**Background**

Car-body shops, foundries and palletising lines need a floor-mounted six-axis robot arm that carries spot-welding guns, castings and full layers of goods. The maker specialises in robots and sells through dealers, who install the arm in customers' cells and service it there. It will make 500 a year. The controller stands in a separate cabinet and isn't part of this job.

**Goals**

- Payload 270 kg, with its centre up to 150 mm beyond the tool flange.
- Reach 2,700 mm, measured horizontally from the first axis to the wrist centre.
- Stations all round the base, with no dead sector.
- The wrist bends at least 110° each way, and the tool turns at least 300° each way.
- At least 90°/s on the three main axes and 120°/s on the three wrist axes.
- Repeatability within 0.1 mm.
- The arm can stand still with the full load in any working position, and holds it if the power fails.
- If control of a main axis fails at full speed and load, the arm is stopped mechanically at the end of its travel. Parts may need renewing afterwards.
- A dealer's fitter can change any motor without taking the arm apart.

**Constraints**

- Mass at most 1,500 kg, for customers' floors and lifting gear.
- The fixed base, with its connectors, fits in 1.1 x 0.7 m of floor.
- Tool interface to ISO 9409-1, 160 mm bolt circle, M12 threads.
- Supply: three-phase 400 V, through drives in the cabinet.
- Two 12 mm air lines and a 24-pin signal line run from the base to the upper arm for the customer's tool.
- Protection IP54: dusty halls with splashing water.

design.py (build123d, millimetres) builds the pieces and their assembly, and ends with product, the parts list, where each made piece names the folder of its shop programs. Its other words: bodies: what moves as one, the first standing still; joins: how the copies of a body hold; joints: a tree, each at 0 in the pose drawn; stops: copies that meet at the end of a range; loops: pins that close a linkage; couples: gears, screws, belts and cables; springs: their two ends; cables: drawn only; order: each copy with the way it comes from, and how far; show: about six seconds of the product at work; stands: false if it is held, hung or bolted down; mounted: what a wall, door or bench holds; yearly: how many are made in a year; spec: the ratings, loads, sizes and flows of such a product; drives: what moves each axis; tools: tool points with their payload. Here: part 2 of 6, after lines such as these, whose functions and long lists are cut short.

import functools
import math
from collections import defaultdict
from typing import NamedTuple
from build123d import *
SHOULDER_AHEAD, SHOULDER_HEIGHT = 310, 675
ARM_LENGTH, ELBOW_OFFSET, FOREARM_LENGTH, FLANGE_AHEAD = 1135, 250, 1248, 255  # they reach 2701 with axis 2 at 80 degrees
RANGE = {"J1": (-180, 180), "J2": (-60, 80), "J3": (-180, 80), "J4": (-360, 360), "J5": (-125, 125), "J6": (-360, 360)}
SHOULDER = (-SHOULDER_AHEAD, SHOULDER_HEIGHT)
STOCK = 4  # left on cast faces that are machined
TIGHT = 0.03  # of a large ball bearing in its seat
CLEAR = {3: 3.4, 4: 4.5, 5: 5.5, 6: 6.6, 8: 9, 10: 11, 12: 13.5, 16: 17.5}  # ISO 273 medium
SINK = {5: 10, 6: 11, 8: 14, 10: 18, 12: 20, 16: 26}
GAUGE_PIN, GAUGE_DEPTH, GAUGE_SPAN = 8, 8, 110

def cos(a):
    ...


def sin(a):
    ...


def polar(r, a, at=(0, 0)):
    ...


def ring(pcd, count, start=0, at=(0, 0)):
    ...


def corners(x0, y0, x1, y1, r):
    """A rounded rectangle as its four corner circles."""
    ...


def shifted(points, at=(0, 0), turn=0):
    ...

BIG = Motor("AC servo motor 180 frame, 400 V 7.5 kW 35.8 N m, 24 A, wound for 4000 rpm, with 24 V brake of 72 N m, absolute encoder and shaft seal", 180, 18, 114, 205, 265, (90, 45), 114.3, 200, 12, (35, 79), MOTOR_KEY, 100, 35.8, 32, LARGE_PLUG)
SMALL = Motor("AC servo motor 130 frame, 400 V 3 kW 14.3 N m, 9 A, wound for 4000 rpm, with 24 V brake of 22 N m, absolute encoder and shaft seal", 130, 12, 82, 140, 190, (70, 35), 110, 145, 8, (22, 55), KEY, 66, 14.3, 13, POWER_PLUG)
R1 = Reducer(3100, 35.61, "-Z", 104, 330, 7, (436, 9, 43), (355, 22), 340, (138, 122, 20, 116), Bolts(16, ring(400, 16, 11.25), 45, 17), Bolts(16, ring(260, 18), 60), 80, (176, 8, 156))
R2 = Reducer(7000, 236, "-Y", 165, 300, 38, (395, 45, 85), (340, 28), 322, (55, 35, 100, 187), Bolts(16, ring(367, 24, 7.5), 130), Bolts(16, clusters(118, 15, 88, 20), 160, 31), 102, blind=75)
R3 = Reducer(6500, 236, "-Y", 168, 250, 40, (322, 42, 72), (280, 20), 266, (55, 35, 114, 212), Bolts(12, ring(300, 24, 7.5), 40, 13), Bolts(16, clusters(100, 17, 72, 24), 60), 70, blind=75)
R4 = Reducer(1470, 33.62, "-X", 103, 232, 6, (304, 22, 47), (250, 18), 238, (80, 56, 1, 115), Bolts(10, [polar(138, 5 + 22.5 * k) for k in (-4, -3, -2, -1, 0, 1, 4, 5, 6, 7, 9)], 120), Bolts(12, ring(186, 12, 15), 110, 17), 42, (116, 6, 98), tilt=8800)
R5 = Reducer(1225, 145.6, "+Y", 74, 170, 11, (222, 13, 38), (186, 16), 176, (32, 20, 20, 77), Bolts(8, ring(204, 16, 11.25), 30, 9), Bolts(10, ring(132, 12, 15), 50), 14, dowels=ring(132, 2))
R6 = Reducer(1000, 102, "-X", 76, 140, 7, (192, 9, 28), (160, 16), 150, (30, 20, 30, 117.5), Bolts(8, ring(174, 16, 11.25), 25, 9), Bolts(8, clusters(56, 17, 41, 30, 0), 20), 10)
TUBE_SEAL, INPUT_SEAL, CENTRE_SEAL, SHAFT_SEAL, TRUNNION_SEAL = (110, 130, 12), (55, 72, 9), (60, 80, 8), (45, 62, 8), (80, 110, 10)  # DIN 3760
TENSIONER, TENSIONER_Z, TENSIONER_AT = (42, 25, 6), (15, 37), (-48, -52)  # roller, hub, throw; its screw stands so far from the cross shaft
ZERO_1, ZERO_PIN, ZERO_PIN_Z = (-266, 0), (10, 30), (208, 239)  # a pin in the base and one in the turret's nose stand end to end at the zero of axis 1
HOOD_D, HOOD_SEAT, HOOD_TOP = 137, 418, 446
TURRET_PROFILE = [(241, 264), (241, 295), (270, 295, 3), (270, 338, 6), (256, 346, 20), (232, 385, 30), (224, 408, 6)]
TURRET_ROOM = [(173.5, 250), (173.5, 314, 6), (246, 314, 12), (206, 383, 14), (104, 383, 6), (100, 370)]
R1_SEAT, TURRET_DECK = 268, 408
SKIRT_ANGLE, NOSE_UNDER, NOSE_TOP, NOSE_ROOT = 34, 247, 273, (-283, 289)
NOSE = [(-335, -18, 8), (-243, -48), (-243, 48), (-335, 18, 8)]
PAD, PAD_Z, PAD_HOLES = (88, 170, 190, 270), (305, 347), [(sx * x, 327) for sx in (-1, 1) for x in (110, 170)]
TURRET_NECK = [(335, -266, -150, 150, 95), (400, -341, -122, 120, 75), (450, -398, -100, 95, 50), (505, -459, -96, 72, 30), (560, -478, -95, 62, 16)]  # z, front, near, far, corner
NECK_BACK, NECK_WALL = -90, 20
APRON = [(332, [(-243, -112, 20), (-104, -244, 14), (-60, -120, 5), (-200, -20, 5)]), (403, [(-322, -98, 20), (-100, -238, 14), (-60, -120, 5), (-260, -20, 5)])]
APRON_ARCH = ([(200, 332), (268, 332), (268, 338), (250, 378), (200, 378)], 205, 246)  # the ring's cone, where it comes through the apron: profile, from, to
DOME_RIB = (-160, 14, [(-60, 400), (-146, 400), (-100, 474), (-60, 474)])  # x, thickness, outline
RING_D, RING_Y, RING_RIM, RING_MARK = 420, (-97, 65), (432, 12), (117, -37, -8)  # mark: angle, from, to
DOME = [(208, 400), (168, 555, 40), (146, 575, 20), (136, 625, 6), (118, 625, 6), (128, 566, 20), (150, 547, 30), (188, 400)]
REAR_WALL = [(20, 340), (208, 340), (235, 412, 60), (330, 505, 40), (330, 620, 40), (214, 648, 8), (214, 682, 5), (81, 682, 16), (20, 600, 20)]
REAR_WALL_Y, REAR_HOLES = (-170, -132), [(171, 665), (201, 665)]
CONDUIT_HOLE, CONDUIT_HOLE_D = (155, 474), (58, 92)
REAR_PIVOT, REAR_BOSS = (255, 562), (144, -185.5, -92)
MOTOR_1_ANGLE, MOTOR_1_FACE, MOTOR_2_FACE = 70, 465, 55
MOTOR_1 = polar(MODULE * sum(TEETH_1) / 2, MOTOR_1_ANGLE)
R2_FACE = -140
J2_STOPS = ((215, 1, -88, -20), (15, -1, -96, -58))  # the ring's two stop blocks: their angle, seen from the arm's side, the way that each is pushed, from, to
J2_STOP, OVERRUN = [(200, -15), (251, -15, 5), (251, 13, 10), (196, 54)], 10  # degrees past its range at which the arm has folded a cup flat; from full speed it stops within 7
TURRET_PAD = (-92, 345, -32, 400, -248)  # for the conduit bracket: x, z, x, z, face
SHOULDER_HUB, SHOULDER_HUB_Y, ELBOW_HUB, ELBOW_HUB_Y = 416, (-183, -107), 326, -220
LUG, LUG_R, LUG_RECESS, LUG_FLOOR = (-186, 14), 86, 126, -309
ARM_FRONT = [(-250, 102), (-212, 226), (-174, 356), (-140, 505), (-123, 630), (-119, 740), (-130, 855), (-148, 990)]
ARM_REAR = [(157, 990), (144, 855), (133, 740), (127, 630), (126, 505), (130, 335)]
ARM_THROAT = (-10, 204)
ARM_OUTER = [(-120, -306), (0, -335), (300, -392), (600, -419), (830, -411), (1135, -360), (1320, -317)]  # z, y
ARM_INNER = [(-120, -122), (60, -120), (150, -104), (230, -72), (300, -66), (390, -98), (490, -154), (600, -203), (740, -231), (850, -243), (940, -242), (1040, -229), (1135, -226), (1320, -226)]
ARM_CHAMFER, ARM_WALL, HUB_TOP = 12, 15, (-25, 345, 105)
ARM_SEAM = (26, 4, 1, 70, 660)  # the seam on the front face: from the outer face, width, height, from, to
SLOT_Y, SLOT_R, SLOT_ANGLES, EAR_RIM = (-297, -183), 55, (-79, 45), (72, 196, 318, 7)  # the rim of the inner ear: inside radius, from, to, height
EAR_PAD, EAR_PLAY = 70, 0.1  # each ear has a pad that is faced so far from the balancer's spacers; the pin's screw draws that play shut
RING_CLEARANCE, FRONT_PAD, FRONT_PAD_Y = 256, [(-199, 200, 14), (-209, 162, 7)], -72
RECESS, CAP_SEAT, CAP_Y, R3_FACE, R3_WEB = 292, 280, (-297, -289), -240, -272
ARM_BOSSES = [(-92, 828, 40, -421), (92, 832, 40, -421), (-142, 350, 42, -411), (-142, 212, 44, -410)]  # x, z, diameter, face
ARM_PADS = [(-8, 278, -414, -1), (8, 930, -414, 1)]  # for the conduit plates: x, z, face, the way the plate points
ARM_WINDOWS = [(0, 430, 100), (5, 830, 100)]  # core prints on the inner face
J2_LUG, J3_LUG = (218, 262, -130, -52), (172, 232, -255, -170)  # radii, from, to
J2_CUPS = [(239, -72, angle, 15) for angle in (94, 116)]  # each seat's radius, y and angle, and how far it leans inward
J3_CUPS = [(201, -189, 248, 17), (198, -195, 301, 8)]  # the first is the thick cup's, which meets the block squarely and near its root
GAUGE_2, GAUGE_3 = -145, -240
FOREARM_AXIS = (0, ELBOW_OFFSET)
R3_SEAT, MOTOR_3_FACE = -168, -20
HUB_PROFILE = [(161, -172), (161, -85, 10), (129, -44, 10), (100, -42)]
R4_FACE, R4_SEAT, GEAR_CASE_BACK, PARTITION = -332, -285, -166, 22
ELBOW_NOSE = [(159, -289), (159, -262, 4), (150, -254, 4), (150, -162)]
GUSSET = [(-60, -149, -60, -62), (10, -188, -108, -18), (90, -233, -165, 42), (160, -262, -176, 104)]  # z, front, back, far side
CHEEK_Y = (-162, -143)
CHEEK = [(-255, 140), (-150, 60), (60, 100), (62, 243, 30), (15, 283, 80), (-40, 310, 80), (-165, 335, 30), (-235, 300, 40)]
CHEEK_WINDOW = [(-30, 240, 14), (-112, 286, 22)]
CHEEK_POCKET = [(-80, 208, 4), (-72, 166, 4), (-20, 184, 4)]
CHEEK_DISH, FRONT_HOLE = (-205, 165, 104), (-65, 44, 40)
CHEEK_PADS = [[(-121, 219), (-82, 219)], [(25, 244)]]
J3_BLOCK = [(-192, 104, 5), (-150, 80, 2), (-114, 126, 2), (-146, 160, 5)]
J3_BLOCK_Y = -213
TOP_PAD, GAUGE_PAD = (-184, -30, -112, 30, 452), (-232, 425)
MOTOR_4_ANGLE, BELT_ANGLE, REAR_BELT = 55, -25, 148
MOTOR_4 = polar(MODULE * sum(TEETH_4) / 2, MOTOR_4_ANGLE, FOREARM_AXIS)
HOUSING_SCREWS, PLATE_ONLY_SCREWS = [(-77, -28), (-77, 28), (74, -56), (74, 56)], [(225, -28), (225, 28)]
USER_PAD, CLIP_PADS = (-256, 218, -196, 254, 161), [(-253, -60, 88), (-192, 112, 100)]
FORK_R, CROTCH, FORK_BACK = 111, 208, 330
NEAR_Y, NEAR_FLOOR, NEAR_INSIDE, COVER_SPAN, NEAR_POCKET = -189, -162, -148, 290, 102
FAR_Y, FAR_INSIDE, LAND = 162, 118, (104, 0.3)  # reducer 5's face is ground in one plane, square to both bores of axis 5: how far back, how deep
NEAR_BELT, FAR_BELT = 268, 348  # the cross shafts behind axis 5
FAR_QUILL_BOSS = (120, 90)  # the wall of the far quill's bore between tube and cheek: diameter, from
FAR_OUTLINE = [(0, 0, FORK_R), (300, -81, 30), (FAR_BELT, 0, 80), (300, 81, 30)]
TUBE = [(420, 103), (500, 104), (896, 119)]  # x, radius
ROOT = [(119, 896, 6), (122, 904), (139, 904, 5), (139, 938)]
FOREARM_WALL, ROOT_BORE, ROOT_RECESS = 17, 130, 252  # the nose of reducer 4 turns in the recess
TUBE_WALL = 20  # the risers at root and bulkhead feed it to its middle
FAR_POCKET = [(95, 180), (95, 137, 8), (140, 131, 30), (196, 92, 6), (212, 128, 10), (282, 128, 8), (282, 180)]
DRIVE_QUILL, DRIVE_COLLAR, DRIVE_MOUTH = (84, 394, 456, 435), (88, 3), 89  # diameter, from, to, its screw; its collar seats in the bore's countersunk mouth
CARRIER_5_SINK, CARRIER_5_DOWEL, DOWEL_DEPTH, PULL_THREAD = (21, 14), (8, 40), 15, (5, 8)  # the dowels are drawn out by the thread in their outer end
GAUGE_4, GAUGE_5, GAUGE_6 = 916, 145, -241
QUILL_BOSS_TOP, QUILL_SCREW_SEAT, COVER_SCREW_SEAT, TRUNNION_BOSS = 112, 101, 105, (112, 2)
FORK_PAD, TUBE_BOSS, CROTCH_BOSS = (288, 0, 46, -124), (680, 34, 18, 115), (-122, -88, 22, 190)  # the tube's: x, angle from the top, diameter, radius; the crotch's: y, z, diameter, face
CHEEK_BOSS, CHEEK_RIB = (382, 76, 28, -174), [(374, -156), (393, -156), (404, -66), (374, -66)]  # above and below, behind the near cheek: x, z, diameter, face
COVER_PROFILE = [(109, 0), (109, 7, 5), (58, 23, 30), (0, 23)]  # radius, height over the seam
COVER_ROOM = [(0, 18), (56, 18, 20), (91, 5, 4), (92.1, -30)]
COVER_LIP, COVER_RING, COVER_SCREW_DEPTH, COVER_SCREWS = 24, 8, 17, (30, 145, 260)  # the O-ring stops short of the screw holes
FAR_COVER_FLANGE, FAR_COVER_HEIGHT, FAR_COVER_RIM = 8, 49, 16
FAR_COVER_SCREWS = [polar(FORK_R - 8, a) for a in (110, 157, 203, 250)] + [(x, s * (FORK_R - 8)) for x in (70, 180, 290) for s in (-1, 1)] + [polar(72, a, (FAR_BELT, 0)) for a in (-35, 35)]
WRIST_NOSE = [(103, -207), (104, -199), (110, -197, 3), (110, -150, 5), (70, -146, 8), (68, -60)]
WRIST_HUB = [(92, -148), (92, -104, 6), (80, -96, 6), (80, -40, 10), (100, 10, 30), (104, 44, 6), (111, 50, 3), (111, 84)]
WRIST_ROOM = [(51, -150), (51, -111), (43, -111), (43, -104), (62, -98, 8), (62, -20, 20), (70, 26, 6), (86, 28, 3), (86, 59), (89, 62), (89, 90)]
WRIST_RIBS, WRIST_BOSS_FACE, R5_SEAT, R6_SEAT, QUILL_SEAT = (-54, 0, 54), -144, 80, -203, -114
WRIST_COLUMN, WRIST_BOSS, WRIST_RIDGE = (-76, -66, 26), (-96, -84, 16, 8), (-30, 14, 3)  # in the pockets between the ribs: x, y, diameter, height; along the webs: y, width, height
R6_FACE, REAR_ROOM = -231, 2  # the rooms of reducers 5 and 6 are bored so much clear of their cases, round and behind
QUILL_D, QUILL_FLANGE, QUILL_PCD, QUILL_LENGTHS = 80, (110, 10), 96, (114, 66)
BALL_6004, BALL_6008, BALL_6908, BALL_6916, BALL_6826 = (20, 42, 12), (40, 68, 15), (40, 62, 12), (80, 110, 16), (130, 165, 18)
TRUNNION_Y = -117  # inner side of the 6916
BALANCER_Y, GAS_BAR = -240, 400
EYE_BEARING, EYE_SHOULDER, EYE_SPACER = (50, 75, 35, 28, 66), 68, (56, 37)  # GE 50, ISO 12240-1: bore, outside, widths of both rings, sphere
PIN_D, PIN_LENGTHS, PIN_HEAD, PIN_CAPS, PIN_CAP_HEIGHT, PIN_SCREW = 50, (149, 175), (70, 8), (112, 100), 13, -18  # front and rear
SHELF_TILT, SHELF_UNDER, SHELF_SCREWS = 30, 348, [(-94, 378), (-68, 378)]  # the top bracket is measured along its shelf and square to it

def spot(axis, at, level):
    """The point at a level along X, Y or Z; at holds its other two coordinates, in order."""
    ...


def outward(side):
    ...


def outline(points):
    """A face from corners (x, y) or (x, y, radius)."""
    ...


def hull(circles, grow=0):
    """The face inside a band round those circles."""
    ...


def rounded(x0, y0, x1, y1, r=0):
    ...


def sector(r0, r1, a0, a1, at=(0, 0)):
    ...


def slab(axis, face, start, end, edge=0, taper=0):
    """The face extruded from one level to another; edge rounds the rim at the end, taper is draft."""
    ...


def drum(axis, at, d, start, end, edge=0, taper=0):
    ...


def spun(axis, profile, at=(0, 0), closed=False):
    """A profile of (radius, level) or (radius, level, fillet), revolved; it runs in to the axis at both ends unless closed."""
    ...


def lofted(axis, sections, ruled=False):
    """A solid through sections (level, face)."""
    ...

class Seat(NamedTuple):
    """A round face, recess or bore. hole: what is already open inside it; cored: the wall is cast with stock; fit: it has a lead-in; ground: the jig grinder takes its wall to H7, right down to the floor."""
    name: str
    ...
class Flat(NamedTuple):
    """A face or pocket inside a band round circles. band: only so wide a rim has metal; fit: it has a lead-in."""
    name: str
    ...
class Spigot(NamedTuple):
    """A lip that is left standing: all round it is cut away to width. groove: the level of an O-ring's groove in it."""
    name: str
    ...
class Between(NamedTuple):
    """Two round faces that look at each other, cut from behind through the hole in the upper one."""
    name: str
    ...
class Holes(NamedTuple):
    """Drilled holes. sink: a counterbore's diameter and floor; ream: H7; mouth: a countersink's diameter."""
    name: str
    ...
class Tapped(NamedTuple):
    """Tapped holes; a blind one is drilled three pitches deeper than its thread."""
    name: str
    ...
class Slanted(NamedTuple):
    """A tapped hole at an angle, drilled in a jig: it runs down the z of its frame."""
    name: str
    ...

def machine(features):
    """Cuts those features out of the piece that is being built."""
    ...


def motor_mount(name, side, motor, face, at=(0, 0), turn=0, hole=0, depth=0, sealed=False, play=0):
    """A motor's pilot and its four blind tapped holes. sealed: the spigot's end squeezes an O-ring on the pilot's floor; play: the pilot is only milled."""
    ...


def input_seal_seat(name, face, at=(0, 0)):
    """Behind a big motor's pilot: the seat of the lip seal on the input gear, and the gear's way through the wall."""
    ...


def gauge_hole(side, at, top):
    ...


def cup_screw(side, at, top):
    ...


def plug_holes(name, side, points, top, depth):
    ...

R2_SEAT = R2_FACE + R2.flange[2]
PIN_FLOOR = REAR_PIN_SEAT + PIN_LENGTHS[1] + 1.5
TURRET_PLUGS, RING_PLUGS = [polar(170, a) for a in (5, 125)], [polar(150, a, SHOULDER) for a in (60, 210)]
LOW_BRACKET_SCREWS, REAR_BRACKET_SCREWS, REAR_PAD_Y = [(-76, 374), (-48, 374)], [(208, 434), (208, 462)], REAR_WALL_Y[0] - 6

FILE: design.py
TURRET_CUTS = [
    Seat("Reducer 1 face", "-Z", R1.flange[0] + 6, R1_SEAT - STOCK, R1_SEAT, R1.pilot[0] - 10),
    Seat("Reducer 1 pilot", "-Z", R1.pilot[0], R1_SEAT, R1_SEAT + R1.pilot[1] + 2, R1.pilot[0] - 2 * STOCK, fit=True, ground=True),
    Seat("Bearing face", "-Z", 206, 370, 374, 150),
    Seat("Centre bearing seat", "-Z", BALL_6826[1] + TIGHT, 374, 389.5, 150, fit=True, ground=True),  # its outer ring floats
    Seat("Nose face", "-Z", 40, NOSE_UNDER, NOSE_UNDER + 2, at=ZERO_1),
    Holes("Zero pin", "-Z", [ZERO_1], ZERO_PIN[0], NOSE_UNDER + 2, ZERO_PIN_Z[1] + ZERO_PIN[1], ream=True),
    Tapped("Case bolts 1", "-Z", R1.case_bolts.points, 16, R1_SEAT, 32),
    Flat("Motor 1 face", "+Z", shifted(corners(-100, -100, 100, 100, 12), MOTOR_1, MOTOR_1_ANGLE), MOTOR_1_FACE + STOCK, MOTOR_1_FACE, band=64),
    *motor_mount("Motor 1", "+Z", BIG, MOTOR_1_FACE, MOTOR_1, MOTOR_1_ANGLE, hole=80, sealed=True),
    Seat("Hood face", "+Z", HOOD_D + 2, HOOD_SEAT + STOCK, HOOD_SEAT, 112),
    Seat("Tube seal seat", "+Z", TUBE_SEAL[1], HOOD_SEAT, TURRET_DECK - TUBE_SEAL[2], 112, fit=True, ground=True),
    Seat("Ring face", "-Y", RING_D + 8, RING_Y[0] - STOCK, RING_Y[0], R2.flange[0] - 8, SHOULDER),
    Seat("Reducer 2 recess", "-Y", R2.flange[0] + 2, RING_Y[0], R2_SEAT, R2.pilot[0] - 2 * STOCK, SHOULDER, cored=True),
    Seat("Reducer 2 pilot", "-Y", R2.pilot[0], R2_SEAT, R2_SEAT + R2.pilot[1] + 2, R2.pilot[0] - 2 * STOCK, SHOULDER, fit=True, ground=True),
    Seat("Pivot face", "-Y", REAR_BOSS[0] + 2, REAR_BOSS[1] - STOCK, REAR_BOSS[1], 0, REAR_PIVOT),
    Seat("Pivot bore", "-Y", PIN_D, REAR_BOSS[1], PIN_FLOOR, 0, REAR_PIVOT, cored=True, fit=True),
    Tapped("Pivot screw", "-Y", [REAR_PIVOT], 12, PIN_FLOOR, REAR_BOSS[2] - PIN_FLOOR, True),
    Seat("Motor 2 face", "+Y", 324, MOTOR_2_FACE + STOCK, MOTOR_2_FACE, 50, SHOULDER),
    *motor_mount("Motor 2", "+Y", BIG, MOTOR_2_FACE, SHOULDER, hole=52, depth=15, sealed=True),
    *input_seal_seat("Motor 2", MOTOR_2_FACE, SHOULDER),
    Holes("Case bolts 2", "+Y", shifted(R2.case_bolts.points, SHOULDER), CLEAR[16], 100, R2_SEAT - STOCK, (SINK[16], 47)),
    plug_holes("Grease plugs 2", "+Y", RING_PLUGS, MOTOR_2_FACE, 27),
    plug_holes("Grease plugs 1", "+Z", TURRET_PLUGS, TURRET_DECK, 25),
    Tapped("Near lifting pads", "-Y", PAD_HOLES, 16, -PAD[3], 26),
    Tapped("Far lifting pads", "+Y", PAD_HOLES, 16, PAD[3], 26),
    Tapped("Name plate pad", "-Y", [(-25, 315), (25, 315)], 8, -267, 12),
    Tapped("Equipment pad", "-Y", REAR_HOLES, 12, REAR_WALL_Y[0], REAR_WALL_Y[1] - REAR_WALL_Y[0], True),
    Tapped("Low bracket screws", "-Y", LOW_BRACKET_SCREWS, 6, TURRET_PAD[4], 13),
    Tapped("Rear bracket screws", "-Y", REAR_BRACKET_SCREWS, 6, REAR_PAD_Y, 13),
    gauge_hole("+X", (GAUGE_2 + GAUGE_SPAN, SHOULDER_HEIGHT), RING_D / 2 - SHOULDER_AHEAD),
]


def turret_neck(wall=0):
    section = lambda front, near, far, r: outline([(front, near, r), (NECK_BACK - wall, near, 12), (NECK_BACK - wall, far, 12), (front, far, r)])
    return lofted("Z", [(z, section(front + wall, near + wall, far - wall, max(r - wall, 6))) for z, front, near, far, r in TURRET_NECK])


@functools.cache
def turret_casting():
    near, far = RING_Y
    with BuildPart() as casting:
        add(spun("Z", [*TURRET_PROFILE, (74, TURRET_DECK), (72, HOOD_SEAT + STOCK)]))
        add(slab("Z", sector(235, 270, 180 - SKIRT_ANGLE, 180 + SKIRT_ANGLE), 267, 300))
        nose_side = [(-340, NOSE_UNDER), (-240, NOSE_UNDER), (-240, NOSE_ROOT[1]), (*NOSE_ROOT, 6), (NOSE_ROOT[0] - 13, NOSE_TOP, 10), (-340, NOSE_TOP)]
        add(slab("Z", outline(NOSE), NOSE_UNDER, NOSE_ROOT[1]) & slab("Y", outline(nose_side), -60, 60))
        add(slab("Z", rounded(-PAD[0], -300, PAD[0], -267), 290, 350), mode=Mode.SUBTRACT)
        for sx in (-1, 1):
            for sy in (-1, 1):
                add(slab("Z", rounded(sx * PAD[0], sy * PAD[1], sx * PAD[2], sy * PAD[3], 6), *PAD_Z, edge=4))
        add(turret_neck())
        add(lofted("Z", [(z, outline(points)) for z, points in APRON]))
        add(spun("Z", APRON_ARCH[0], closed=True) & slab("Z", sector(190, 280, *APRON_ARCH[1:]), 320, 390))
        add(slab("Y", rounded(*TURRET_PAD[:4], 4), -190, TURRET_PAD[4], edge=2))
        # the conical wall on the near side, with its rib, runs into the balancer's lug
        add(spun("Z", DOME, closed=True) & slab("Z", rounded(-220, -260, 110, -50), 390, 640))
        add(slab("X", outline(DOME_RIB[2]), DOME_RIB[0] - DOME_RIB[1], DOME_RIB[0], edge=3))
        swept_hub = shifted([(0, 0, SHOULDER_HUB / 2), HUB_TOP], SHOULDER, RANGE["J2"][0] - OVERRUN)
        add(slab("Y", hull(swept_hub, 8), -300, near - 2), mode=Mode.SUBTRACT)
        add(slab("Y", outline(REAR_WALL), REAR_WALL_Y[1], REAR_WALL_Y[0], edge=4))
        add(drum("Y", REAR_PIVOT, REAR_BOSS[0], REAR_BOSS[2], REAR_BOSS[1] - STOCK, edge=10))
        add(drum("Y", CONDUIT_HOLE, CONDUIT_HOLE_D[1], -150, REAR_PAD_Y, edge=4))
        add(slab("Y", hull([(*p, 12) for p in REAR_BRACKET_SCREWS]), -150, REAR_PAD_Y, edge=2))
        add(drum("Y", CONDUIT_HOLE, CONDUIT_HOLE_D[0], -200, -60), mode=Mode.SUBTRACT)
        # shoulder ring with its stops and mark
        add(spun("Y", [(RING_D / 2, near - STOCK), (RING_D / 2, far - RING_RIM[1] - 4), (RING_RIM[0] / 2, far - RING_RIM[1], 3), (RING_RIM[0] / 2, far, 5), (166, far, 3), (163, MOTOR_2_FACE + STOCK)], SHOULDER))
        add(slab("Z", rounded(-400, 0, -220, 100), SHOULDER_HEIGHT + RING_D / 2 + 0.1, 900), mode=Mode.SUBTRACT)  # a flat on the rim to stand on while it is bored
        for angle, way, start, end in J2_STOPS:
            add(slab("Y", outline(shifted([(r, way * aside, *corner) for r, aside, *corner in J2_STOP], SHOULDER, angle)), end, start, edge=4))
        add(slab("Y", outline(shifted([(200, -10), (226, -10, 3), (226, 10, 3), (200, 10)], SHOULDER, RING_MARK[0])), *RING_MARK[1:], edge=1))
        add(slab("Z", outline(shifted([(x, y, 24) for x, y in ((-92, -92), (92, -92), (92, 92), (-92, 92))], MOTOR_1, MOTOR_1_ANGLE)), 352, MOTOR_1_FACE + STOCK) & slab("Y", rounded(-200, 300, 300, 500), 0, PAD[3]))
        # rooms
        add(spun("Y", [(172, 110), (163.5, MOTOR_2_FACE + STOCK)], SHOULDER), mode=Mode.SUBTRACT)
        add(drum("Y", REAR_PIVOT, PIN_D - 2 * STOCK, -200, PIN_FLOOR - STOCK), mode=Mode.SUBTRACT)
        add(spun("Z", [*TURRET_ROOM, (77, 370), (77, 392), (57, 392), (57, 430)]), mode=Mode.SUBTRACT)
        add(spun("Z", [(72, 360), (72, 425, 10), (40, 448), (40, 480)], MOTOR_1) - drum("Z", (0, 0), 206, 340, 490), mode=Mode.SUBTRACT)
        add(drum("Z", MOTOR_1, 80, 360, 480), mode=Mode.SUBTRACT)
        add(turret_neck(NECK_WALL) & slab("Z", rounded(-500, -200, 0, 200), TURRET_DECK + 2, 556) - drum("Y", SHOULDER, RING_D - 4, -200, 200), mode=Mode.SUBTRACT)
        add((turret_neck(NECK_WALL) & slab("Z", rounded(-500, -200, -200, 200), 364, TURRET_DECK + 4)) - spun("Z", [(250, 360), (232, 385), (224, 414)]), mode=Mode.SUBTRACT)
        add(slab("Y", hull([(-300, 436, 20), (-170, 448, 30)]), 30, 160), mode=Mode.SUBTRACT)
        add(spun("Y", [(R2.flange[0] / 2 - 3, near - 20), (R2.flange[0] / 2 - 3, R2_SEAT - STOCK), (R2.pilot[0] / 2 - STOCK, R2_SEAT - STOCK), (R2.pilot[0] / 2 - STOCK, 28, 3), (26, 28), (26, 80)], SHOULDER), mode=Mode.SUBTRACT)
    return casting.part


def make_turret():
    with BuildPart() as turret:
        add(turret_casting())
        machine(TURRET_CUTS)
    return turret.part


# ================================================================ lower arm
ELBOW_END, LUG_BORE_END = (0, ARM_LENGTH), LUG_FLOOR + PIN_LENGTHS[0] + 3
ARM_PAD_SCREWS = [[(x - 20, z), (x + 20, z)] for x, z, *_ in ARM_PADS]
J2_SEATS, J3_SEATS = ([Plane(spot("Y", polar(r, a, at), y), z_dir=spot("Y", polar(1, a + way * (90 + lean)), 0)).location for (r, y, a, lean), way in zip(cups, (-1, 1))]
                      for cups, at in ((J2_CUPS, (0, 0)), (J3_CUPS, ELBOW_END)))
EAR_FACES = [BALANCER_Y + s * (EYE_BEARING[2] / 2 + EYE_SPACER[1] + EAR_PLAY) for s in (-1, 1)]

ARM_CUTS = [
    Seat("Shoulder face", "+Y", SHOULDER_HUB + 8, SHOULDER_HUB_Y[1] + STOCK, SHOULDER_HUB_Y[1], R2.carrier - 10),
    Seat("Reducer 2 seat", "+Y", R2.carrier, SHOULDER_HUB_Y[1], R2_FACE, 130, cored=True, fit=True, ground=True),
    Tapped("Carrier bolts 2", "+Y", R2.carrier_bolts.points, 16, R2_FACE, 30),
    Seat("Elbow face", "+Y", ELBOW_HUB + 4, ELBOW_HUB_Y + STOCK, ELBOW_HUB_Y, R3.carrier - 10, ELBOW_END),
    Seat("Reducer 3 seat", "+Y", R3.carrier, ELBOW_HUB_Y, R3_FACE, 60, ELBOW_END, cored=True, fit=True, ground=True),
    Seat("Cap face", "-Y", RECESS - 2, CAP_Y[0] - STOCK, CAP_Y[0], 250, ELBOW_END),
    Seat("Cap seat", "-Y", CAP_SEAT, CAP_Y[0], CAP_Y[1], 250, ELBOW_END, fit=True),
    Seat("Bolt face", "-Y", 236, R3_WEB - STOCK, R3_WEB, 60, ELBOW_END),
    Holes("Carrier bolts 3", "-Y", shifted(R3.carrier_bolts.points, ELBOW_END), CLEAR[16], R3_WEB - STOCK, R3_FACE + STOCK),
    Seat("Pin recess", "-Y", LUG_RECESS, -360, LUG_FLOOR, 0, LUG, cored=True),
    Holes("Pin bore", "-Y", [LUG], PIN_D, LUG_FLOOR, LUG_BORE_END, ream=True),
    Between("Ear faces", "-Y", EAR_PAD + STOCK, *EAR_FACES, PIN_D, LUG),
    Tapped("Pin screw", "-Y", [LUG], 12, LUG_BORE_END, SHOULDER_HUB_Y[1] - LUG_BORE_END, True),
    *[Tapped("Equipment bosses", "-Y", [(x, z)], 10, face, 16) for x, z, _, face in ARM_BOSSES],
    *[Tapped("Conduit plate screws", "-Y", points, 6, pad[2], 13) for points, pad in zip(ARM_PAD_SCREWS, ARM_PADS)],
    *[Slanted("Cup screws", frame, cup_screw("+Z", (0, 0), 0)) for frame in J2_SEATS + J3_SEATS],
    gauge_hole("+X", (GAUGE_2, 0), SHOULDER_HUB / 2),
    gauge_hole("+X", (GAUGE_3, ARM_LENGTH), ELBOW_HUB / 2),
]


def arm_side(inset=0):
    """The lower arm seen along axis 2."""
    r, lug = ELBOW_HUB / 2 - inset, LUG_R - inset
    front, rear = [(x + inset, z) for x, z in ARM_FRONT], [(x - inset, z) for x, z in ARM_REAR]
    rear[-1] = (rear[-1][0], rear[-1][1] + inset / 2)  # the throat's wall stays even up to this corner
    with BuildSketch() as side:
        with BuildLine():
            ThreePointArc(polar(lug, 163, LUG), polar(lug, 250, LUG), polar(lug, 332, LUG))
            Polyline(polar(lug, 332, LUG), (ARM_THROAT[0] - inset, ARM_THROAT[1] + inset), rear[-1])
            Spline(polar(r, -3, ELBOW_END), *rear, tangents=[(-sin(3), -cos(3)), (sin(3), -cos(3))])
            ThreePointArc(polar(r, -3, ELBOW_END), polar(r, 90, ELBOW_END), polar(r, 184, ELBOW_END))
            Spline(polar(lug, 163, LUG), *front, polar(r, 184, ELBOW_END), tangents=[(sin(17), cos(17)), (-sin(4), cos(4))])
        make_face()
    return side.face()


def arm_bow(wall=0):
    """The lower arm seen from the front."""
    outer, inner = [(y + wall, z) for z, y in ARM_OUTER], [(y - 1.1 * wall, z) for z, y in ARM_INNER]
    with BuildSketch() as bow:
        with BuildLine():
            Spline(outer)
            Spline(inner)
            Line(outer[0], inner[0])
            Line(outer[-1], inner[-1])
        make_face()
    return slab("X", bow.face(), -300, 300)


def arm_seam():
    inset, width, height, start, end = ARM_SEAM
    return (slab("Y", arm_side(-height), -450, -290) & slab("Z", rounded(-300, -450, -100, -290), start, end) & arm_bow(inset)) - arm_bow(inset + width)


def balancer_slot(grow=0):
    """Where the balancer sweeps between the lug's ears."""
    r, (low, high) = SLOT_R + grow, SLOT_ANGLES
    a, b = polar(r, high + 90, LUG), polar(r, low - 90, LUG)
    edges = [Edge.make_three_point_arc(a, polar(r, 180 + (low + high) / 2, LUG), b), *Wire.make_polygon([b, polar(400, low, b), (400, -300), polar(700, high, a), a], close=False).edges()]
    return Face(Wire(edges))


def stop_lug(lug, cups, seats, at=(0, 0)):
    """A sector with a flat seat for a crush cup at each end."""
    first, last = (cup[2] for cup in cups)
    return slab("Y", sector(*lug[:2], first - 4, last + 4, at), *lug[2:]) - [seat * slab("Z", rounded(-100, -100, 100, 100), 0, 60) for seat in seats]


@functools.cache
def arm_casting():
    hub_out, hub_in = SHOULDER_HUB_Y
    with BuildPart() as casting:
        add(slab("Y", arm_side(), -450, -40))
        add(arm_bow(), mode=Mode.INTERSECT)
        bowed = casting.faces().sort_by(lambda face: abs(face.normal_at().Y))[-2:].sort_by(Axis.Y)
        chamfer(bowed[0].edges(), ARM_CHAMFER)
        add(arm_seam())
        add(slab("Y", balancer_slot(), *SLOT_Y), mode=Mode.SUBTRACT)
        add(drum("Y", (0, 0), 2 * RING_CLEARANCE, hub_in - 1, 0), mode=Mode.SUBTRACT)
        add(slab("Y", hull([(0, 0, SHOULDER_HUB / 2), HUB_TOP]), hub_in - 2, hub_out, edge=3))
        add(drum("Y", (0, 0), SHOULDER_HUB - 2, hub_in - 10, hub_in + STOCK))
        for wall, face, way in zip(SLOT_Y, EAR_FACES, (1, -1)):
            add(drum("Y", LUG, EAR_PAD, wall - way, face + way * STOCK))
        add(slab("Y", sector(EAR_RIM[0], LUG_R - 1, *EAR_RIM[1:3], LUG), SLOT_Y[1] + 1, SLOT_Y[1] - EAR_RIM[3], edge=3))
        add(drum("Y", ELBOW_END, ELBOW_HUB - 4, -250, ELBOW_HUB_Y + STOCK))
        add(slab("Y", hull(FRONT_PAD), hub_in - 18, FRONT_PAD_Y, edge=5))
        add(stop_lug(J2_LUG, J2_CUPS, J2_SEATS))
        add(stop_lug(J3_LUG, J3_CUPS, J3_SEATS, ELBOW_END))
        for x, z, d, face in ARM_BOSSES:
            add(spun("Y", [(d / 2 + 8, face + 44), (d / 2, face + 14), (d / 2 - 3, face, 3)], (x, z)))
        for x, z, face, _ in ARM_PADS:
            add(slab("Y", hull([(x - 22, z, 18), (x + 22, z, 18)]), -380, face, edge=3))
        add(spun("Y", [(RECESS / 2, -440), (RECESS / 2, CAP_Y[0] - STOCK), (128, CAP_Y[0] - STOCK), (126, R3_WEB - STOCK, 4), (30, R3_WEB - STOCK), (30, -200)], ELBOW_END), mode=Mode.SUBTRACT)
        add(drum("Y", LUG, LUG_RECESS - 2 * STOCK, -400, LUG_FLOOR - STOCK), mode=Mode.SUBTRACT)
        # rooms
        add(spun("Y", [(R2.carrier / 2 - STOCK, -90), (R2.carrier / 2 - STOCK, R2_FACE + STOCK), (68, R2_FACE + STOCK), (64, hub_out + 22, 8)]), mode=Mode.SUBTRACT)
        add(drum("Y", ELBOW_END, R3.carrier - 2 * STOCK, -200, R3_FACE + STOCK), mode=Mode.SUBTRACT)
        room = slab("Y", arm_side(ARM_WALL), -450, -40) & arm_bow(ARM_WALL)
        add(room - slab("Y", balancer_slot(ARM_WALL), SLOT_Y[0] - ARM_WALL, -30) - drum("Y", ELBOW_END, ELBOW_HUB + 10, -460, -30) - drum("Y", (0, 0), 2 * (RING_CLEARANCE + ARM_WALL), -160, -30) - drum("Y", LUG, 2 * LUG_R + 20, -460, -30), mode=Mode.SUBTRACT)
        for x, z, d in ARM_WINDOWS:
            add(drum("Y", (x, z), d, -320, -40), mode=Mode.SUBTRACT)
    return casting.part


def make_lower_arm():
    with BuildPart() as arm:
        add(arm_casting())
        machine(ARM_CUTS)
    return arm.part


# ================================================================ elbow housing
def on_belt_line(points):
    return shifted(points, FOREARM_AXIS, BELT_ANGLE)


ELBOW_PLUGS, GEAR_CASE_PLUGS = [polar(106, a) for a in (90, 270)], [polar(84, a, FOREARM_AXIS) for a in (90, 230)]
TOP_BRACKET_SCREWS, USER_BRACKET_SCREWS, CHEEK_PAD_Y = shifted(SHELF_SCREWS, turn=SHELF_TILT), [(-244, 236), (-208, 236)], CHEEK_Y[0] - 5
ELBOW_CUTS = [
    Seat("Nose face", "-X", 326, R4_SEAT - STOCK, R4_SEAT, R4.pilot[0] - 10, FOREARM_AXIS),
    Seat("Reducer 4 pilot", "-X", R4.pilot[0], R4_SEAT, R4_SEAT + R4.pilot[1] + 2, R4.pilot[0] - 2 * STOCK, FOREARM_AXIS, fit=True, ground=True),
    Holes("Case bolts 4", "+X", shifted(R4.case_bolts.points, FOREARM_AXIS), CLEAR[10], GEAR_CASE_BACK + STOCK, R4_SEAT - STOCK, (SINK[10], GEAR_CASE_BACK - 15)),
    Flat("Back face", "+X", [(*FOREARM_AXIS, 106), (*on_belt_line([(115, 0)])[0], 90)], GEAR_CASE_BACK + STOCK, GEAR_CASE_BACK),
    Flat("Motor 4 face", "+X", shifted(corners(-96, -70, 70, 66.5, 12), MOTOR_4, MOTOR_4_ANGLE), GEAR_CASE_BACK + STOCK, GEAR_CASE_BACK),
    Seat("Centre seal seat", "+X", CENTRE_SEAL[1], GEAR_CASE_BACK, GEAR_CASE_BACK - 10, 64, FOREARM_AXIS, fit=True),
    *motor_mount("Motor 4", "+X", SMALL, GEAR_CASE_BACK, MOTOR_4, MOTOR_4_ANGLE, hole=76, depth=15, sealed=True),
    Tapped("Belt housing screws", "+X", on_belt_line(HOUSING_SCREWS), 8, GEAR_CASE_BACK, 15),
    plug_holes("Grease plugs 4", "+X", GEAR_CASE_PLUGS, GEAR_CASE_BACK, PARTITION),
    plug_holes("Grease plugs 3", "+Y", ELBOW_PLUGS, HUB_PROFILE[-1][1], 32),
    Seat("Reducer 3 face", "-Y", R3.flange[0] + 6, R3_SEAT - STOCK, R3_SEAT, R3.pilot[0] - 10),
    Seat("Reducer 3 pilot", "-Y", R3.pilot[0], R3_SEAT, R3_SEAT + R3.pilot[1] + 2, R3.pilot[0] - 2 * STOCK, fit=True, ground=True),
    Tapped("Case bolts 3", "-Y", R3.case_bolts.points, 12, R3_SEAT, 26),
    Flat("Motor 3 face", "+Y", corners(-96, -96, 96, 96, 12), MOTOR_3_FACE + STOCK, MOTOR_3_FACE),
    *motor_mount("Motor 3", "+Y", BIG, MOTOR_3_FACE, hole=52, depth=20, sealed=True),
    *input_seal_seat("Motor 3", MOTOR_3_FACE),
    Tapped("Cheek pads", "-Y", [p for pad in CHEEK_PADS for p in pad], 8, CHEEK_PAD_Y, 12),
    Tapped("Nose pad", "-Y", [(-200, 345)], 8, -132, 8),
    Tapped("Top bracket screws", "-Y", TOP_BRACKET_SCREWS, 6, CHEEK_PAD_Y, 13),
    Tapped("User bracket screws", "+Y", USER_BRACKET_SCREWS, 6, USER_PAD[4], 11),
    *[Tapped("Conduit clip screw", "-Z", [(x, y)], 6, z, 13) for x, y, z in CLIP_PADS],
    gauge_hole("+X", (GAUGE_3 + GAUGE_SPAN, 0), HUB_PROFILE[0][0] - 1),
    gauge_hole("+Z", (GAUGE_4 + GAUGE_SPAN - FOREARM_LENGTH, 0), GAUGE_PAD[1]),
]


def gusset(wall=0):
    return lofted("Z", [(z, rounded(front + wall, CHEEK_Y[0] + 2 + wall, back - wall, far - wall, 14 if not wall else 6)) for z, front, back, far in GUSSET[bool(wall):]], ruled=False)


@functools.cache
def elbow_casting():
    near, back = CHEEK_Y[0], GEAR_CASE_BACK + STOCK
    with BuildPart() as casting:
        add(spun("Y", HUB_PROFILE))
        add(slab("Y", rounded(HUB_PROFILE[0][0] - 1, -40, 200, 40), -180, -60), mode=Mode.SUBTRACT)  # a flat to stand on while the nose is bored
        add(slab("Y", rounded(-93, -93, 93, 93, 22), -70, MOTOR_3_FACE + STOCK))
        add(drum("Y", ELBOW_PLUGS[1], 26, -70, HUB_PROFILE[-1][1]))
        add(gusset())
        add(spun("X", ELBOW_NOSE, FOREARM_AXIS))
        add(slab("X", hull([(*FOREARM_AXIS, 120), (*MOTOR_4, 56)]), back, -246, edge=12))
        add(slab("X", outline(shifted([(x, y, 16) for x, y in ((-90, -66), (66, -66), (66, 66), (-90, 66))], MOTOR_4, MOTOR_4_ANGLE)), back, -190, edge=4))
        add(slab("Y", rounded(-200, 350, -150, 420), 167, 180), mode=Mode.SUBTRACT)  # a flat to lie on while the hub is bored
        add(slab("Y", outline(CHEEK), CHEEK_Y[1], near, edge=5))
        add(slab("Y", outline([(-250, 150), (-170, 150), (-170, 325, 10), (-232, 296, 20)]), -110, CHEEK_Y[1] - 2))
        add(slab("Y", outline(J3_BLOCK), -150, J3_BLOCK_Y, edge=1.5))
        add(slab("Z", rounded(*TOP_PAD[:4], 6), 410, TOP_PAD[4], edge=4))
        add(slab("Z", rounded(GAUGE_PAD[0], -24, back, 24, 5), 380, GAUGE_PAD[1], edge=4))
        add(drum("Y", (-200, 345), 30, -90, -132, edge=3))
        for pad in CHEEK_PADS:
            add(slab("Y", hull([(*p, 12) for p in pad]), near + 2, CHEEK_PAD_Y, edge=2) if len(pad) > 1 else drum("Y", pad[0], 26, near + 2, CHEEK_PAD_Y, edge=2))
        add(slab("Y", hull([(*p, 11) for p in TOP_BRACKET_SCREWS]), -120, CHEEK_PAD_Y, edge=2))
        add(slab("Y", rounded(*USER_PAD[:4], 6), 135, USER_PAD[4], edge=2))
        for x, y, z in CLIP_PADS:
            add(drum("Z", (x, y), 20, z + 66, z, edge=2))
        add(slab("Y", hull(CHEEK_WINDOW), -180, -120), mode=Mode.SUBTRACT)
        add(slab("Y", outline(CHEEK_POCKET), -180, -120), mode=Mode.SUBTRACT)
        add(slab("Y", outline([(-177, 108, 3), (-153, 94, 3), (-129, 126, 3), (-148, 145, 3)]), J3_BLOCK_Y - 1, -190), mode=Mode.SUBTRACT)
        add(spun("Y", [(CHEEK_DISH[2] / 2, near - 4), (CHEEK_DISH[2] / 2 - 12, near + 16, 14)], CHEEK_DISH[:2]) - slab("Y", outline(J3_BLOCK), -140, J3_BLOCK_Y), mode=Mode.SUBTRACT)
        add(drum("X", FRONT_HOLE[:2], FRONT_HOLE[2], -260, -160), mode=Mode.SUBTRACT)
        # rooms
        add(spun("Y", [(R3.pilot[0] / 2 - STOCK, -190), (R3.pilot[0] / 2 - STOCK, R3_FACE + R3.length + STOCK, 4), (62, -64, 6), (52, -48), (26, -48), (26, 0)]), mode=Mode.SUBTRACT)
        add(gusset(20) - drum("Y", (0, 0), 318, -200, 200) - drum("X", FOREARM_AXIS, 300, -300, 0), mode=Mode.SUBTRACT)
        add(spun("X", [(R4.pilot[0] / 2 - STOCK, -300), (R4.pilot[0] / 2 - STOCK, -269), (126, -266), (126, GEAR_CASE_BACK - PARTITION, 2), (32, GEAR_CASE_BACK - PARTITION), (32, -150)], FOREARM_AXIS), mode=Mode.SUBTRACT)
        add(drum("X", MOTOR_4, 76, -150, -236, edge=3), mode=Mode.SUBTRACT)
    return casting.part


def make_elbow_housing():
    with BuildPart() as elbow:
        add(elbow_casting())
        machine(ELBOW_CUTS)
    return elbow.part


# ================================================================ forearm with its fork
ROOT_FACE, ROOT_END = FOREARM_LENGTH + R4_FACE, ROOT[-1][1] - STOCK
COVER_ENDS = [(0, 0), (COVER_SPAN, 0)]
FORK_PLUGS = [(250, -62), (250, 62)]
ROOT_LUG, ROOT_LUG_TOP = [(-13, 151), (13, 151)], 162
FOREARM_CUTS = [
    Seat("Root face", "+X", 284, ROOT_END + STOCK, ROOT_END, ROOT_RECESS - 3 * STOCK),
    Seat("Root recess", "+X", ROOT_RECESS, ROOT_END, ROOT_FACE + STOCK, ROOT_BORE - 4, cored=True),
    Seat("Reducer 4 seat", "+X", R4.carrier, ROOT_FACE + STOCK, ROOT_FACE, ROOT_BORE - 4, fit=True, ground=True),
    Tapped("Carrier bolts 4", "+X", R4.carrier_bolts.points, 12, ROOT_FACE, 28),
    Holes("Lug holes", "+X", ROOT_LUG, 8, 924, 908, ream=True),
    Holes("Drive quill bore", "+X", [(0, 0)], DRIVE_QUILL[0], DRIVE_QUILL[2], DRIVE_QUILL[1] - 4, ream=True, mouth=DRIVE_MOUTH),
    Flat("Near seam", "-Y", [(*p, FORK_R + 4) for p in COVER_ENDS], NEAR_Y - STOCK, NEAR_Y, band=20),
    Flat("Belt pocket", "-Y", [(*p, NEAR_POCKET) for p in COVER_ENDS], NEAR_Y, NEAR_FLOOR, cored=True, fit=True),
    Seat("Trunnion bore", "-Y", QUILL_D, NEAR_FLOOR, NEAR_INSIDE + TRUNNION_BOSS[1] + 1, QUILL_D - 2 * STOCK, fit=True, ground=True),
    Seat("Near quill bore", "-Y", QUILL_D, NEAR_FLOOR, -92, QUILL_D - 2 * STOCK, (NEAR_BELT, 0), fit=True),
    Tapped("Trunnion screws", "-Y", ring(QUILL_PCD, 4, 45), 6, NEAR_FLOOR, 8.5),
    Tapped("Near quill screws", "-Y", ring(QUILL_PCD, 4, 45, (NEAR_BELT, 0)), 6, NEAR_FLOOR, 13),
    Tapped("Near tensioner screw", "-Y", [(NEAR_BELT + TENSIONER_AT[0], TENSIONER_AT[1])], 6, NEAR_FLOOR, 13),
    Flat("Far face", "+Y", [(x, z, r + 4) for x, z, r in FAR_OUTLINE], FAR_Y + STOCK, FAR_Y),
    Seat("Input quill bore", "+Y", QUILL_D, FAR_Y, FAR_INSIDE - STOCK - 1, QUILL_D - 2 * STOCK, fit=True, ground=True),
    Seat("Far quill bore", "+Y", QUILL_D, FAR_Y, 56, QUILL_D - 2 * STOCK, (FAR_BELT, 0), fit=True),
    Tapped("Far quill screws", "+Y", ring(QUILL_PCD, 4, 45) + ring(QUILL_PCD, 4, 45, (FAR_BELT, 0)), 6, FAR_Y, 13),
    Tapped("Far tensioner screw", "+Y", [(FAR_BELT + TENSIONER_AT[0], -TENSIONER_AT[1])], 6, FAR_Y, 13),
    Holes("Carrier bolts 5", "+Y", R5.carrier_bolts.points, CLEAR[10], FAR_Y, FAR_INSIDE - STOCK, (CARRIER_5_SINK[0], FAR_Y - CARRIER_5_SINK[1])),
    Holes("Carrier dowels 5", "+Y", R5.dowels, CARRIER_5_DOWEL[0], FAR_Y, FAR_INSIDE - STOCK, ream=True),
    Tapped("Far cover screws", "+Y", FAR_COVER_SCREWS, 6, FAR_Y, 14),
    *[Flat("Inside of the far cheek", side, corners(-130, FAR_INSIDE - 24, 126, FAR_INSIDE - LAND[1], 11), outward(side) * FORK_R, 0, band=STOCK) for side in ("+Z", "-Z")],
    Flat("Reducer 5 face", "-Y", corners(-FORK_R - 2, -FORK_R - 2, LAND[0], FORK_R + 2, 1), FAR_INSIDE - 1, FAR_INSIDE),
    Holes("Cover screws", "+Z", [(x, NEAR_Y + COVER_SCREW_DEPTH) for x in COVER_SCREWS], CLEAR[5], FORK_R, NEAR_POCKET - 6, (SINK[5], COVER_SCREW_SEAT)),
    Holes("Drive quill screw", "+Z", [(DRIVE_QUILL[3], 0)], CLEAR[8], QUILL_BOSS_TOP, 36, (15, QUILL_SCREW_SEAT)),
    plug_holes("Grease plugs", "+Z", FORK_PLUGS, FORK_R - 1, FOREARM_WALL),
    Tapped("Equipment pad", "-Z", [(FORK_PAD[0], -12), (FORK_PAD[0], 12)], 8, FORK_PAD[3], 14),
    gauge_hole("+Z", (GAUGE_4, 0), ROOT_LUG_TOP),
    gauge_hole("+Z", (0, GAUGE_5), FORK_R),
]


def fork_root(wall=0):
    """The block behind the fork, which flows into the tube."""
    r, near, far = FORK_R - 1 - wall, NEAR_FLOOR + 6 + wall, FAR_Y - 8 - wall
    round_ = lambda radius: rounded(-radius, -radius, radius, radius, radius - 4)
    sections = [(FORK_BACK, rounded(near, -r, far, r, 14)), (365, rounded(near + 30, 1 - r, far - 28, r - 1, 55 - wall / 2)), (400, rounded(near + 49, 4 - r, far - 47, r - 4, 94 - wall)), (445, round_(TUBE[0][1] - 3 - wall))]
    return lofted("X", sections)


@functools.cache
def forearm_casting():
    r, wall = FORK_R - 1, FOREARM_WALL
    with BuildPart() as casting:
        add(spun("X", [(100, 380), *[(radius, x) for x, radius in TUBE[:-1]], *ROOT]))
        add(fork_root())
        add(slab("X", rounded(NEAR_FLOOR + 6, -r, FAR_Y - 8, r, 14), CROTCH + 20, FORK_BACK))
        add(slab("Z", outline([(112, 130), (112, FAR_INSIDE - STOCK), (150, 104, 90), (CROTCH, 46, 50), (CROTCH, NEAR_INSIDE - 4), (CROTCH + 30, NEAR_INSIDE - 4), (CROTCH + 30, 130)]), -r, r))
        add(slab("Y", hull([(*p, FORK_R) for p in COVER_ENDS]), NEAR_Y - STOCK, NEAR_INSIDE, edge=3))
        add(slab("Y", hull(FAR_OUTLINE), FAR_Y + STOCK, FAR_INSIDE - STOCK))
        add(drum("Y", (FAR_BELT, 0), *FAR_QUILL_BOSS, FAR_INSIDE))
        add(spun("Z", [(FORK_PAD[2] / 2 + 9, 1 - r), (FORK_PAD[2] / 2 + 1, -r - 3, 6), (FORK_PAD[2] / 2, FORK_PAD[3], 3)], FORK_PAD[:2]))
        add(drum("Z", (DRIVE_QUILL[3], 0), 30, 90, QUILL_BOSS_TOP, edge=2))
        add(slab("X", rounded(-24, 125, 24, ROOT_LUG_TOP, 6), 908, 924))
        add(drum("Y", (0, 0), TRUNNION_BOSS[0], NEAR_INSIDE - 2, NEAR_INSIDE + TRUNNION_BOSS[1]))  # it keeps the trunnion's screw holes blind
        add(drum("X", CROTCH_BOSS[:2], CROTCH_BOSS[2], CROTCH + 2, CROTCH_BOSS[3], edge=4))
        add(Rot(TUBE_BOSS[1], 0, 0) * drum("Z", (TUBE_BOSS[0], 0), TUBE_BOSS[2], 100, TUBE_BOSS[3], edge=3))
        x, z, d, face = CHEEK_BOSS
        for s in (-1, 1):
            add(drum("Y", (x, s * z), d, -50, face, edge=4))
            add(slab("Z", outline(CHEEK_RIB), s * (z - 6), s * (z + 6)))
        add(slab("Y", hull([(*p, NEAR_POCKET - STOCK) for p in COVER_ENDS]), NEAR_Y - 10, NEAR_FLOOR - STOCK), mode=Mode.SUBTRACT)
        # rooms
        add(spun("X", [(TUBE[0][1] - TUBE_WALL, 452, 10), (TUBE[2][1] - TUBE_WALL - 1, ROOT_FACE - 46, 10), (ROOT_BORE / 2, ROOT_FACE - 38), (ROOT_BORE / 2, 940)]) - drum("X", (0, 0), 116, 440, DRIVE_QUILL[2], edge=3), mode=Mode.SUBTRACT)
        add(drum("X", (0, 0), ROOT_RECESS - 2 * STOCK, 940, ROOT_FACE + 2 * STOCK), mode=Mode.SUBTRACT)
        add(slab("Z", outline([(CROTCH + wall, -110, 12), (345, -110, 20), (DRIVE_QUILL[1] + 8, -62, 16), (DRIVE_QUILL[1] + 8, 62, 16), (388, 110, 8), (CROTCH + wall, 110, 12)]), wall - r, r - wall) & drum("X", (0, 0), 400, 200, 420) - fork_corners(), mode=Mode.SUBTRACT)
        add(drum("X", (0, 0), DRIVE_QUILL[0] - 2 * STOCK, 390, 470), mode=Mode.SUBTRACT)
        add(slab("Z", outline(FAR_POCKET), 25 - FORK_R, FORK_R - 25), mode=Mode.SUBTRACT)
        for x, start, end in ((0, -200, -140), (NEAR_BELT, -200, -80), (0, 100, 180), (FAR_BELT, 40, 180)):
            add(drum("Y", (x, 0), QUILL_D - 2 * STOCK, start, end), mode=Mode.SUBTRACT)
    return casting.part


def fork_corners():
    """Metal that stays in the gear room where the block narrows into the tube."""
    return slab("X", rounded(-130, -130, 130, 130), 335, 420) - spun("X", [(128, 335), (88, 392), (86, 420)]) - drum("Y", (FAR_BELT, 0), 90, 0, 140)


def make_forearm():
    with BuildPart() as forearm:
        add(forearm_casting())
        machine(FOREARM_CUTS)
    return forearm.part

# ================================================================ wrist body
WRIST_PLUGS, NOSE_PLUG, NOSE_PAD = [(0, -22), (0, 22)], (-178, 0), 113
R6_ROOM = R6_FACE + R6.length + REAR_ROOM
WRIST_CUTS = [
    Seat("Reducer 5 face", "+Y", 228, R5_SEAT + STOCK, R5_SEAT, R5.pilot[0] - 10),
    Seat("Reducer 5 pilot", "+Y", R5.pilot[0], R5_SEAT, R5_SEAT - R5.pilot[1] - 2, R5.pilot[0] - 2 * STOCK, fit=True, ground=True),
    Seat("Reducer 5 room", "+Y", R5.rear + 2 * REAR_ROOM, R5_SEAT - R5.pilot[1] - 2, FAR_INSIDE - R5.sleeve[3] - REAR_ROOM, R5.rear - 2 * STOCK),
    Tapped("Case bolts 5", "+Y", R5.case_bolts.points, 8, R5_SEAT, 17),
    Seat("Trunnion face", "-Y", 190, WRIST_BOSS_FACE - STOCK, WRIST_BOSS_FACE, BALL_6916[1] - 10),
    Seat("Trunnion seat", "-Y", BALL_6916[1] - TIGHT, WRIST_BOSS_FACE, TRUNNION_Y, BALL_6916[1] - 2 * STOCK, fit=True, ground=True),
    Seat("Reducer 6 face", "-X", 214, R6_SEAT - STOCK, R6_SEAT, R6.pilot[0] - 10),
    Seat("Reducer 6 pilot", "-X", R6.pilot[0], R6_SEAT, R6_SEAT + R6.pilot[1] + 2, R6.pilot[0] - 2 * STOCK, fit=True, ground=True),
    Seat("Reducer 6 room", "-X", R6.rear + 2 * REAR_ROOM, R6_SEAT + R6.pilot[1] + 2, R6_ROOM, QUILL_FLANGE[0], cored=True),
    Seat("Quill face", "-X", QUILL_FLANGE[0] + 2, QUILL_SEAT - STOCK, QUILL_SEAT, QUILL_D - 10),
    Seat("Quill bore", "-X", QUILL_D, QUILL_SEAT, -44, QUILL_D - 2 * STOCK, fit=True),
    Tapped("Case bolts 6", "-X", R6.case_bolts.points, 8, R6_SEAT, 18),
    Tapped("Quill screws", "-X", ring(QUILL_PCD, 4, 45), 6, QUILL_SEAT, 13),
    plug_holes("Grease plugs", "+X", WRIST_PLUGS, 98, 40),
    *[plug_holes("Grease plugs", side, [NOSE_PLUG], outward(side) * NOSE_PAD, 42) for side in ("+Z", "-Z")],
    gauge_hole("+Z", (0, GAUGE_5 - GAUGE_SPAN), 103.5),
    gauge_hole("+Z", (GAUGE_6 + GAUGE_SPAN, 0), 96),
]


@functools.cache
def wrist_casting():
    with BuildPart() as casting:
        add(spun("X", WRIST_NOSE))
        add(spun("Y", WRIST_HUB))
        for z in WRIST_RIBS:
            reach = 106 if z == 0 else 92
            add(slab("Z", outline([(-152, -reach), (-70, -108), (-40, -108), (-40, 40), (-152, reach - 10)]), z - 6, z + 6))
        add(drum("Z", WRIST_COLUMN[:2], WRIST_COLUMN[2], WRIST_RIBS[0], WRIST_RIBS[2]))
        y, wide, high = WRIST_RIDGE
        for s in (-1, 1):  # the flat-topped webs above and below
            add(drum("Z", WRIST_BOSS[:2], WRIST_BOSS[2], s * WRIST_RIBS[2], s * (WRIST_RIBS[2] - 6 - WRIST_BOSS[3]), edge=3))
            add(slab("Y", outline([(-152, s * 80), (-152, s * (97 + high)), (-30, s * (88 + high), 10), (0, s * 80)]), y - wide / 2, y + wide / 2))
            add(lofted("X", [(-153, outline([(-86, s * 56), (70, s * 56), (44, s * 97), (-40, s * 97)])), (-30, outline([(-106, s * 56), (46, s * 56), (46, s * 88), (-88, s * 88)]))], ruled=True))
            add(slab("Z", rounded(-196, -22, -166, 22, 8), s * 100, s * NOSE_PAD, edge=2))
        add(slab("X", rounded(-16, -36, 16, 36, 12), 60, 98, edge=3))
        # rooms
        add(spun("Y", WRIST_ROOM), mode=Mode.SUBTRACT)
        add(spun("X", [(R6.pilot[0] / 2 - STOCK, -220), (R6.pilot[0] / 2 - STOCK, R6_SEAT + R6.pilot[1] + 2), (R6.rear / 2 + REAR_ROOM - STOCK, R6_SEAT + R6.pilot[1] + 5),
                       (R6.rear / 2 + REAR_ROOM - STOCK, R6_ROOM - STOCK, 1), (58, R6_ROOM - STOCK), (57, QUILL_SEAT - STOCK), (QUILL_D / 2 - STOCK, QUILL_SEAT - STOCK), (QUILL_D / 2 - STOCK, -30)]), mode=Mode.SUBTRACT)
    return casting.part


def make_wrist_body():
    with BuildPart() as wrist:
        add(wrist_casting())
        machine(WRIST_CUTS)
    return wrist.part


# ================================================================ covers: z = 0 is the seam
def stadium(profile):
    """A profile of (radius, height) run round both ends of the near cover and along it."""
    across = outline([*[(-r, *rest) for r, *rest in profile[::-1] if r], *[p for p in profile if p[0]]])
    with BuildPart() as part:
        add(slab("X", across, 0, COVER_SPAN))
        for end, way in ((0, 1), (COVER_SPAN, -1)):
            half = [(0, profile[0][1])] * bool(profile[0][0]) + list(profile) + [(0, profile[-1][1])] * bool(profile[-1][0])
            revolve(Plane.YZ.offset(end) * outline(half), Axis((end, 0, 0), (0, 0, way)), 180)
    return part.part


NEAR_COVER_CUTS = [
    Flat("Lip face", "-Z", [(*p, FORK_R) for p in COVER_ENDS], -COVER_LIP - STOCK, -COVER_LIP, band=22),
    Spigot("Lip", "-Z", [(*p, NEAR_POCKET - 0.1) for p in COVER_ENDS], -COVER_LIP, 0, 14, -COVER_RING),
    Tapped("Screws", "+Y", [(x, -COVER_SCREW_DEPTH) for x in COVER_SCREWS], 5, NEAR_POCKET - 0.1, 9.5),
]


@functools.cache
def near_cover_casting():
    with BuildPart() as casting:
        add(stadium([(108, -COVER_LIP - STOCK), *COVER_PROFILE]))
        add(stadium(COVER_ROOM[::-1]), mode=Mode.SUBTRACT)
        for x in COVER_SCREWS:  # lugs that keep the screw holes blind
            add(slab("Z", rounded(x - 7, 85, x + 7, 94, 3), 8, 1 - COVER_LIP, edge=2))
    return casting.part


def make_near_cover():
    with BuildPart() as cover:
        add(near_cover_casting())
        machine(NEAR_COVER_CUTS)
    return cover.part


FAR_COVER_CUTS = [
    Flat("Joint face", "-Z", [(x, y, r + 4) for x, y, r in FAR_OUTLINE], -STOCK, 0, band=30),
    Holes("Screws", "-Z", FAR_COVER_SCREWS, CLEAR[6], 0, FAR_COVER_FLANGE),
]


def far_cover_room():
    return slab("Z", hull(FAR_OUTLINE, -FAR_COVER_RIM - 4), -STOCK, FAR_COVER_HEIGHT - 5, edge=5, taper=4)


@functools.cache
def far_cover_casting():
    with BuildPart() as casting:
        add(slab("Z", hull(FAR_OUTLINE), -STOCK, FAR_COVER_FLANGE, edge=1.5, taper=2))
        add(slab("Z", hull(FAR_OUTLINE, -FAR_COVER_RIM), FAR_COVER_FLANGE - 1, FAR_COVER_HEIGHT, edge=9, taper=4))
        add(far_cover_room(), mode=Mode.SUBTRACT)
    return casting.part


def make_far_cover():
    with BuildPart() as cover:
        add(far_cover_casting())
        machine(FAR_COVER_CUTS)
    return cover.part
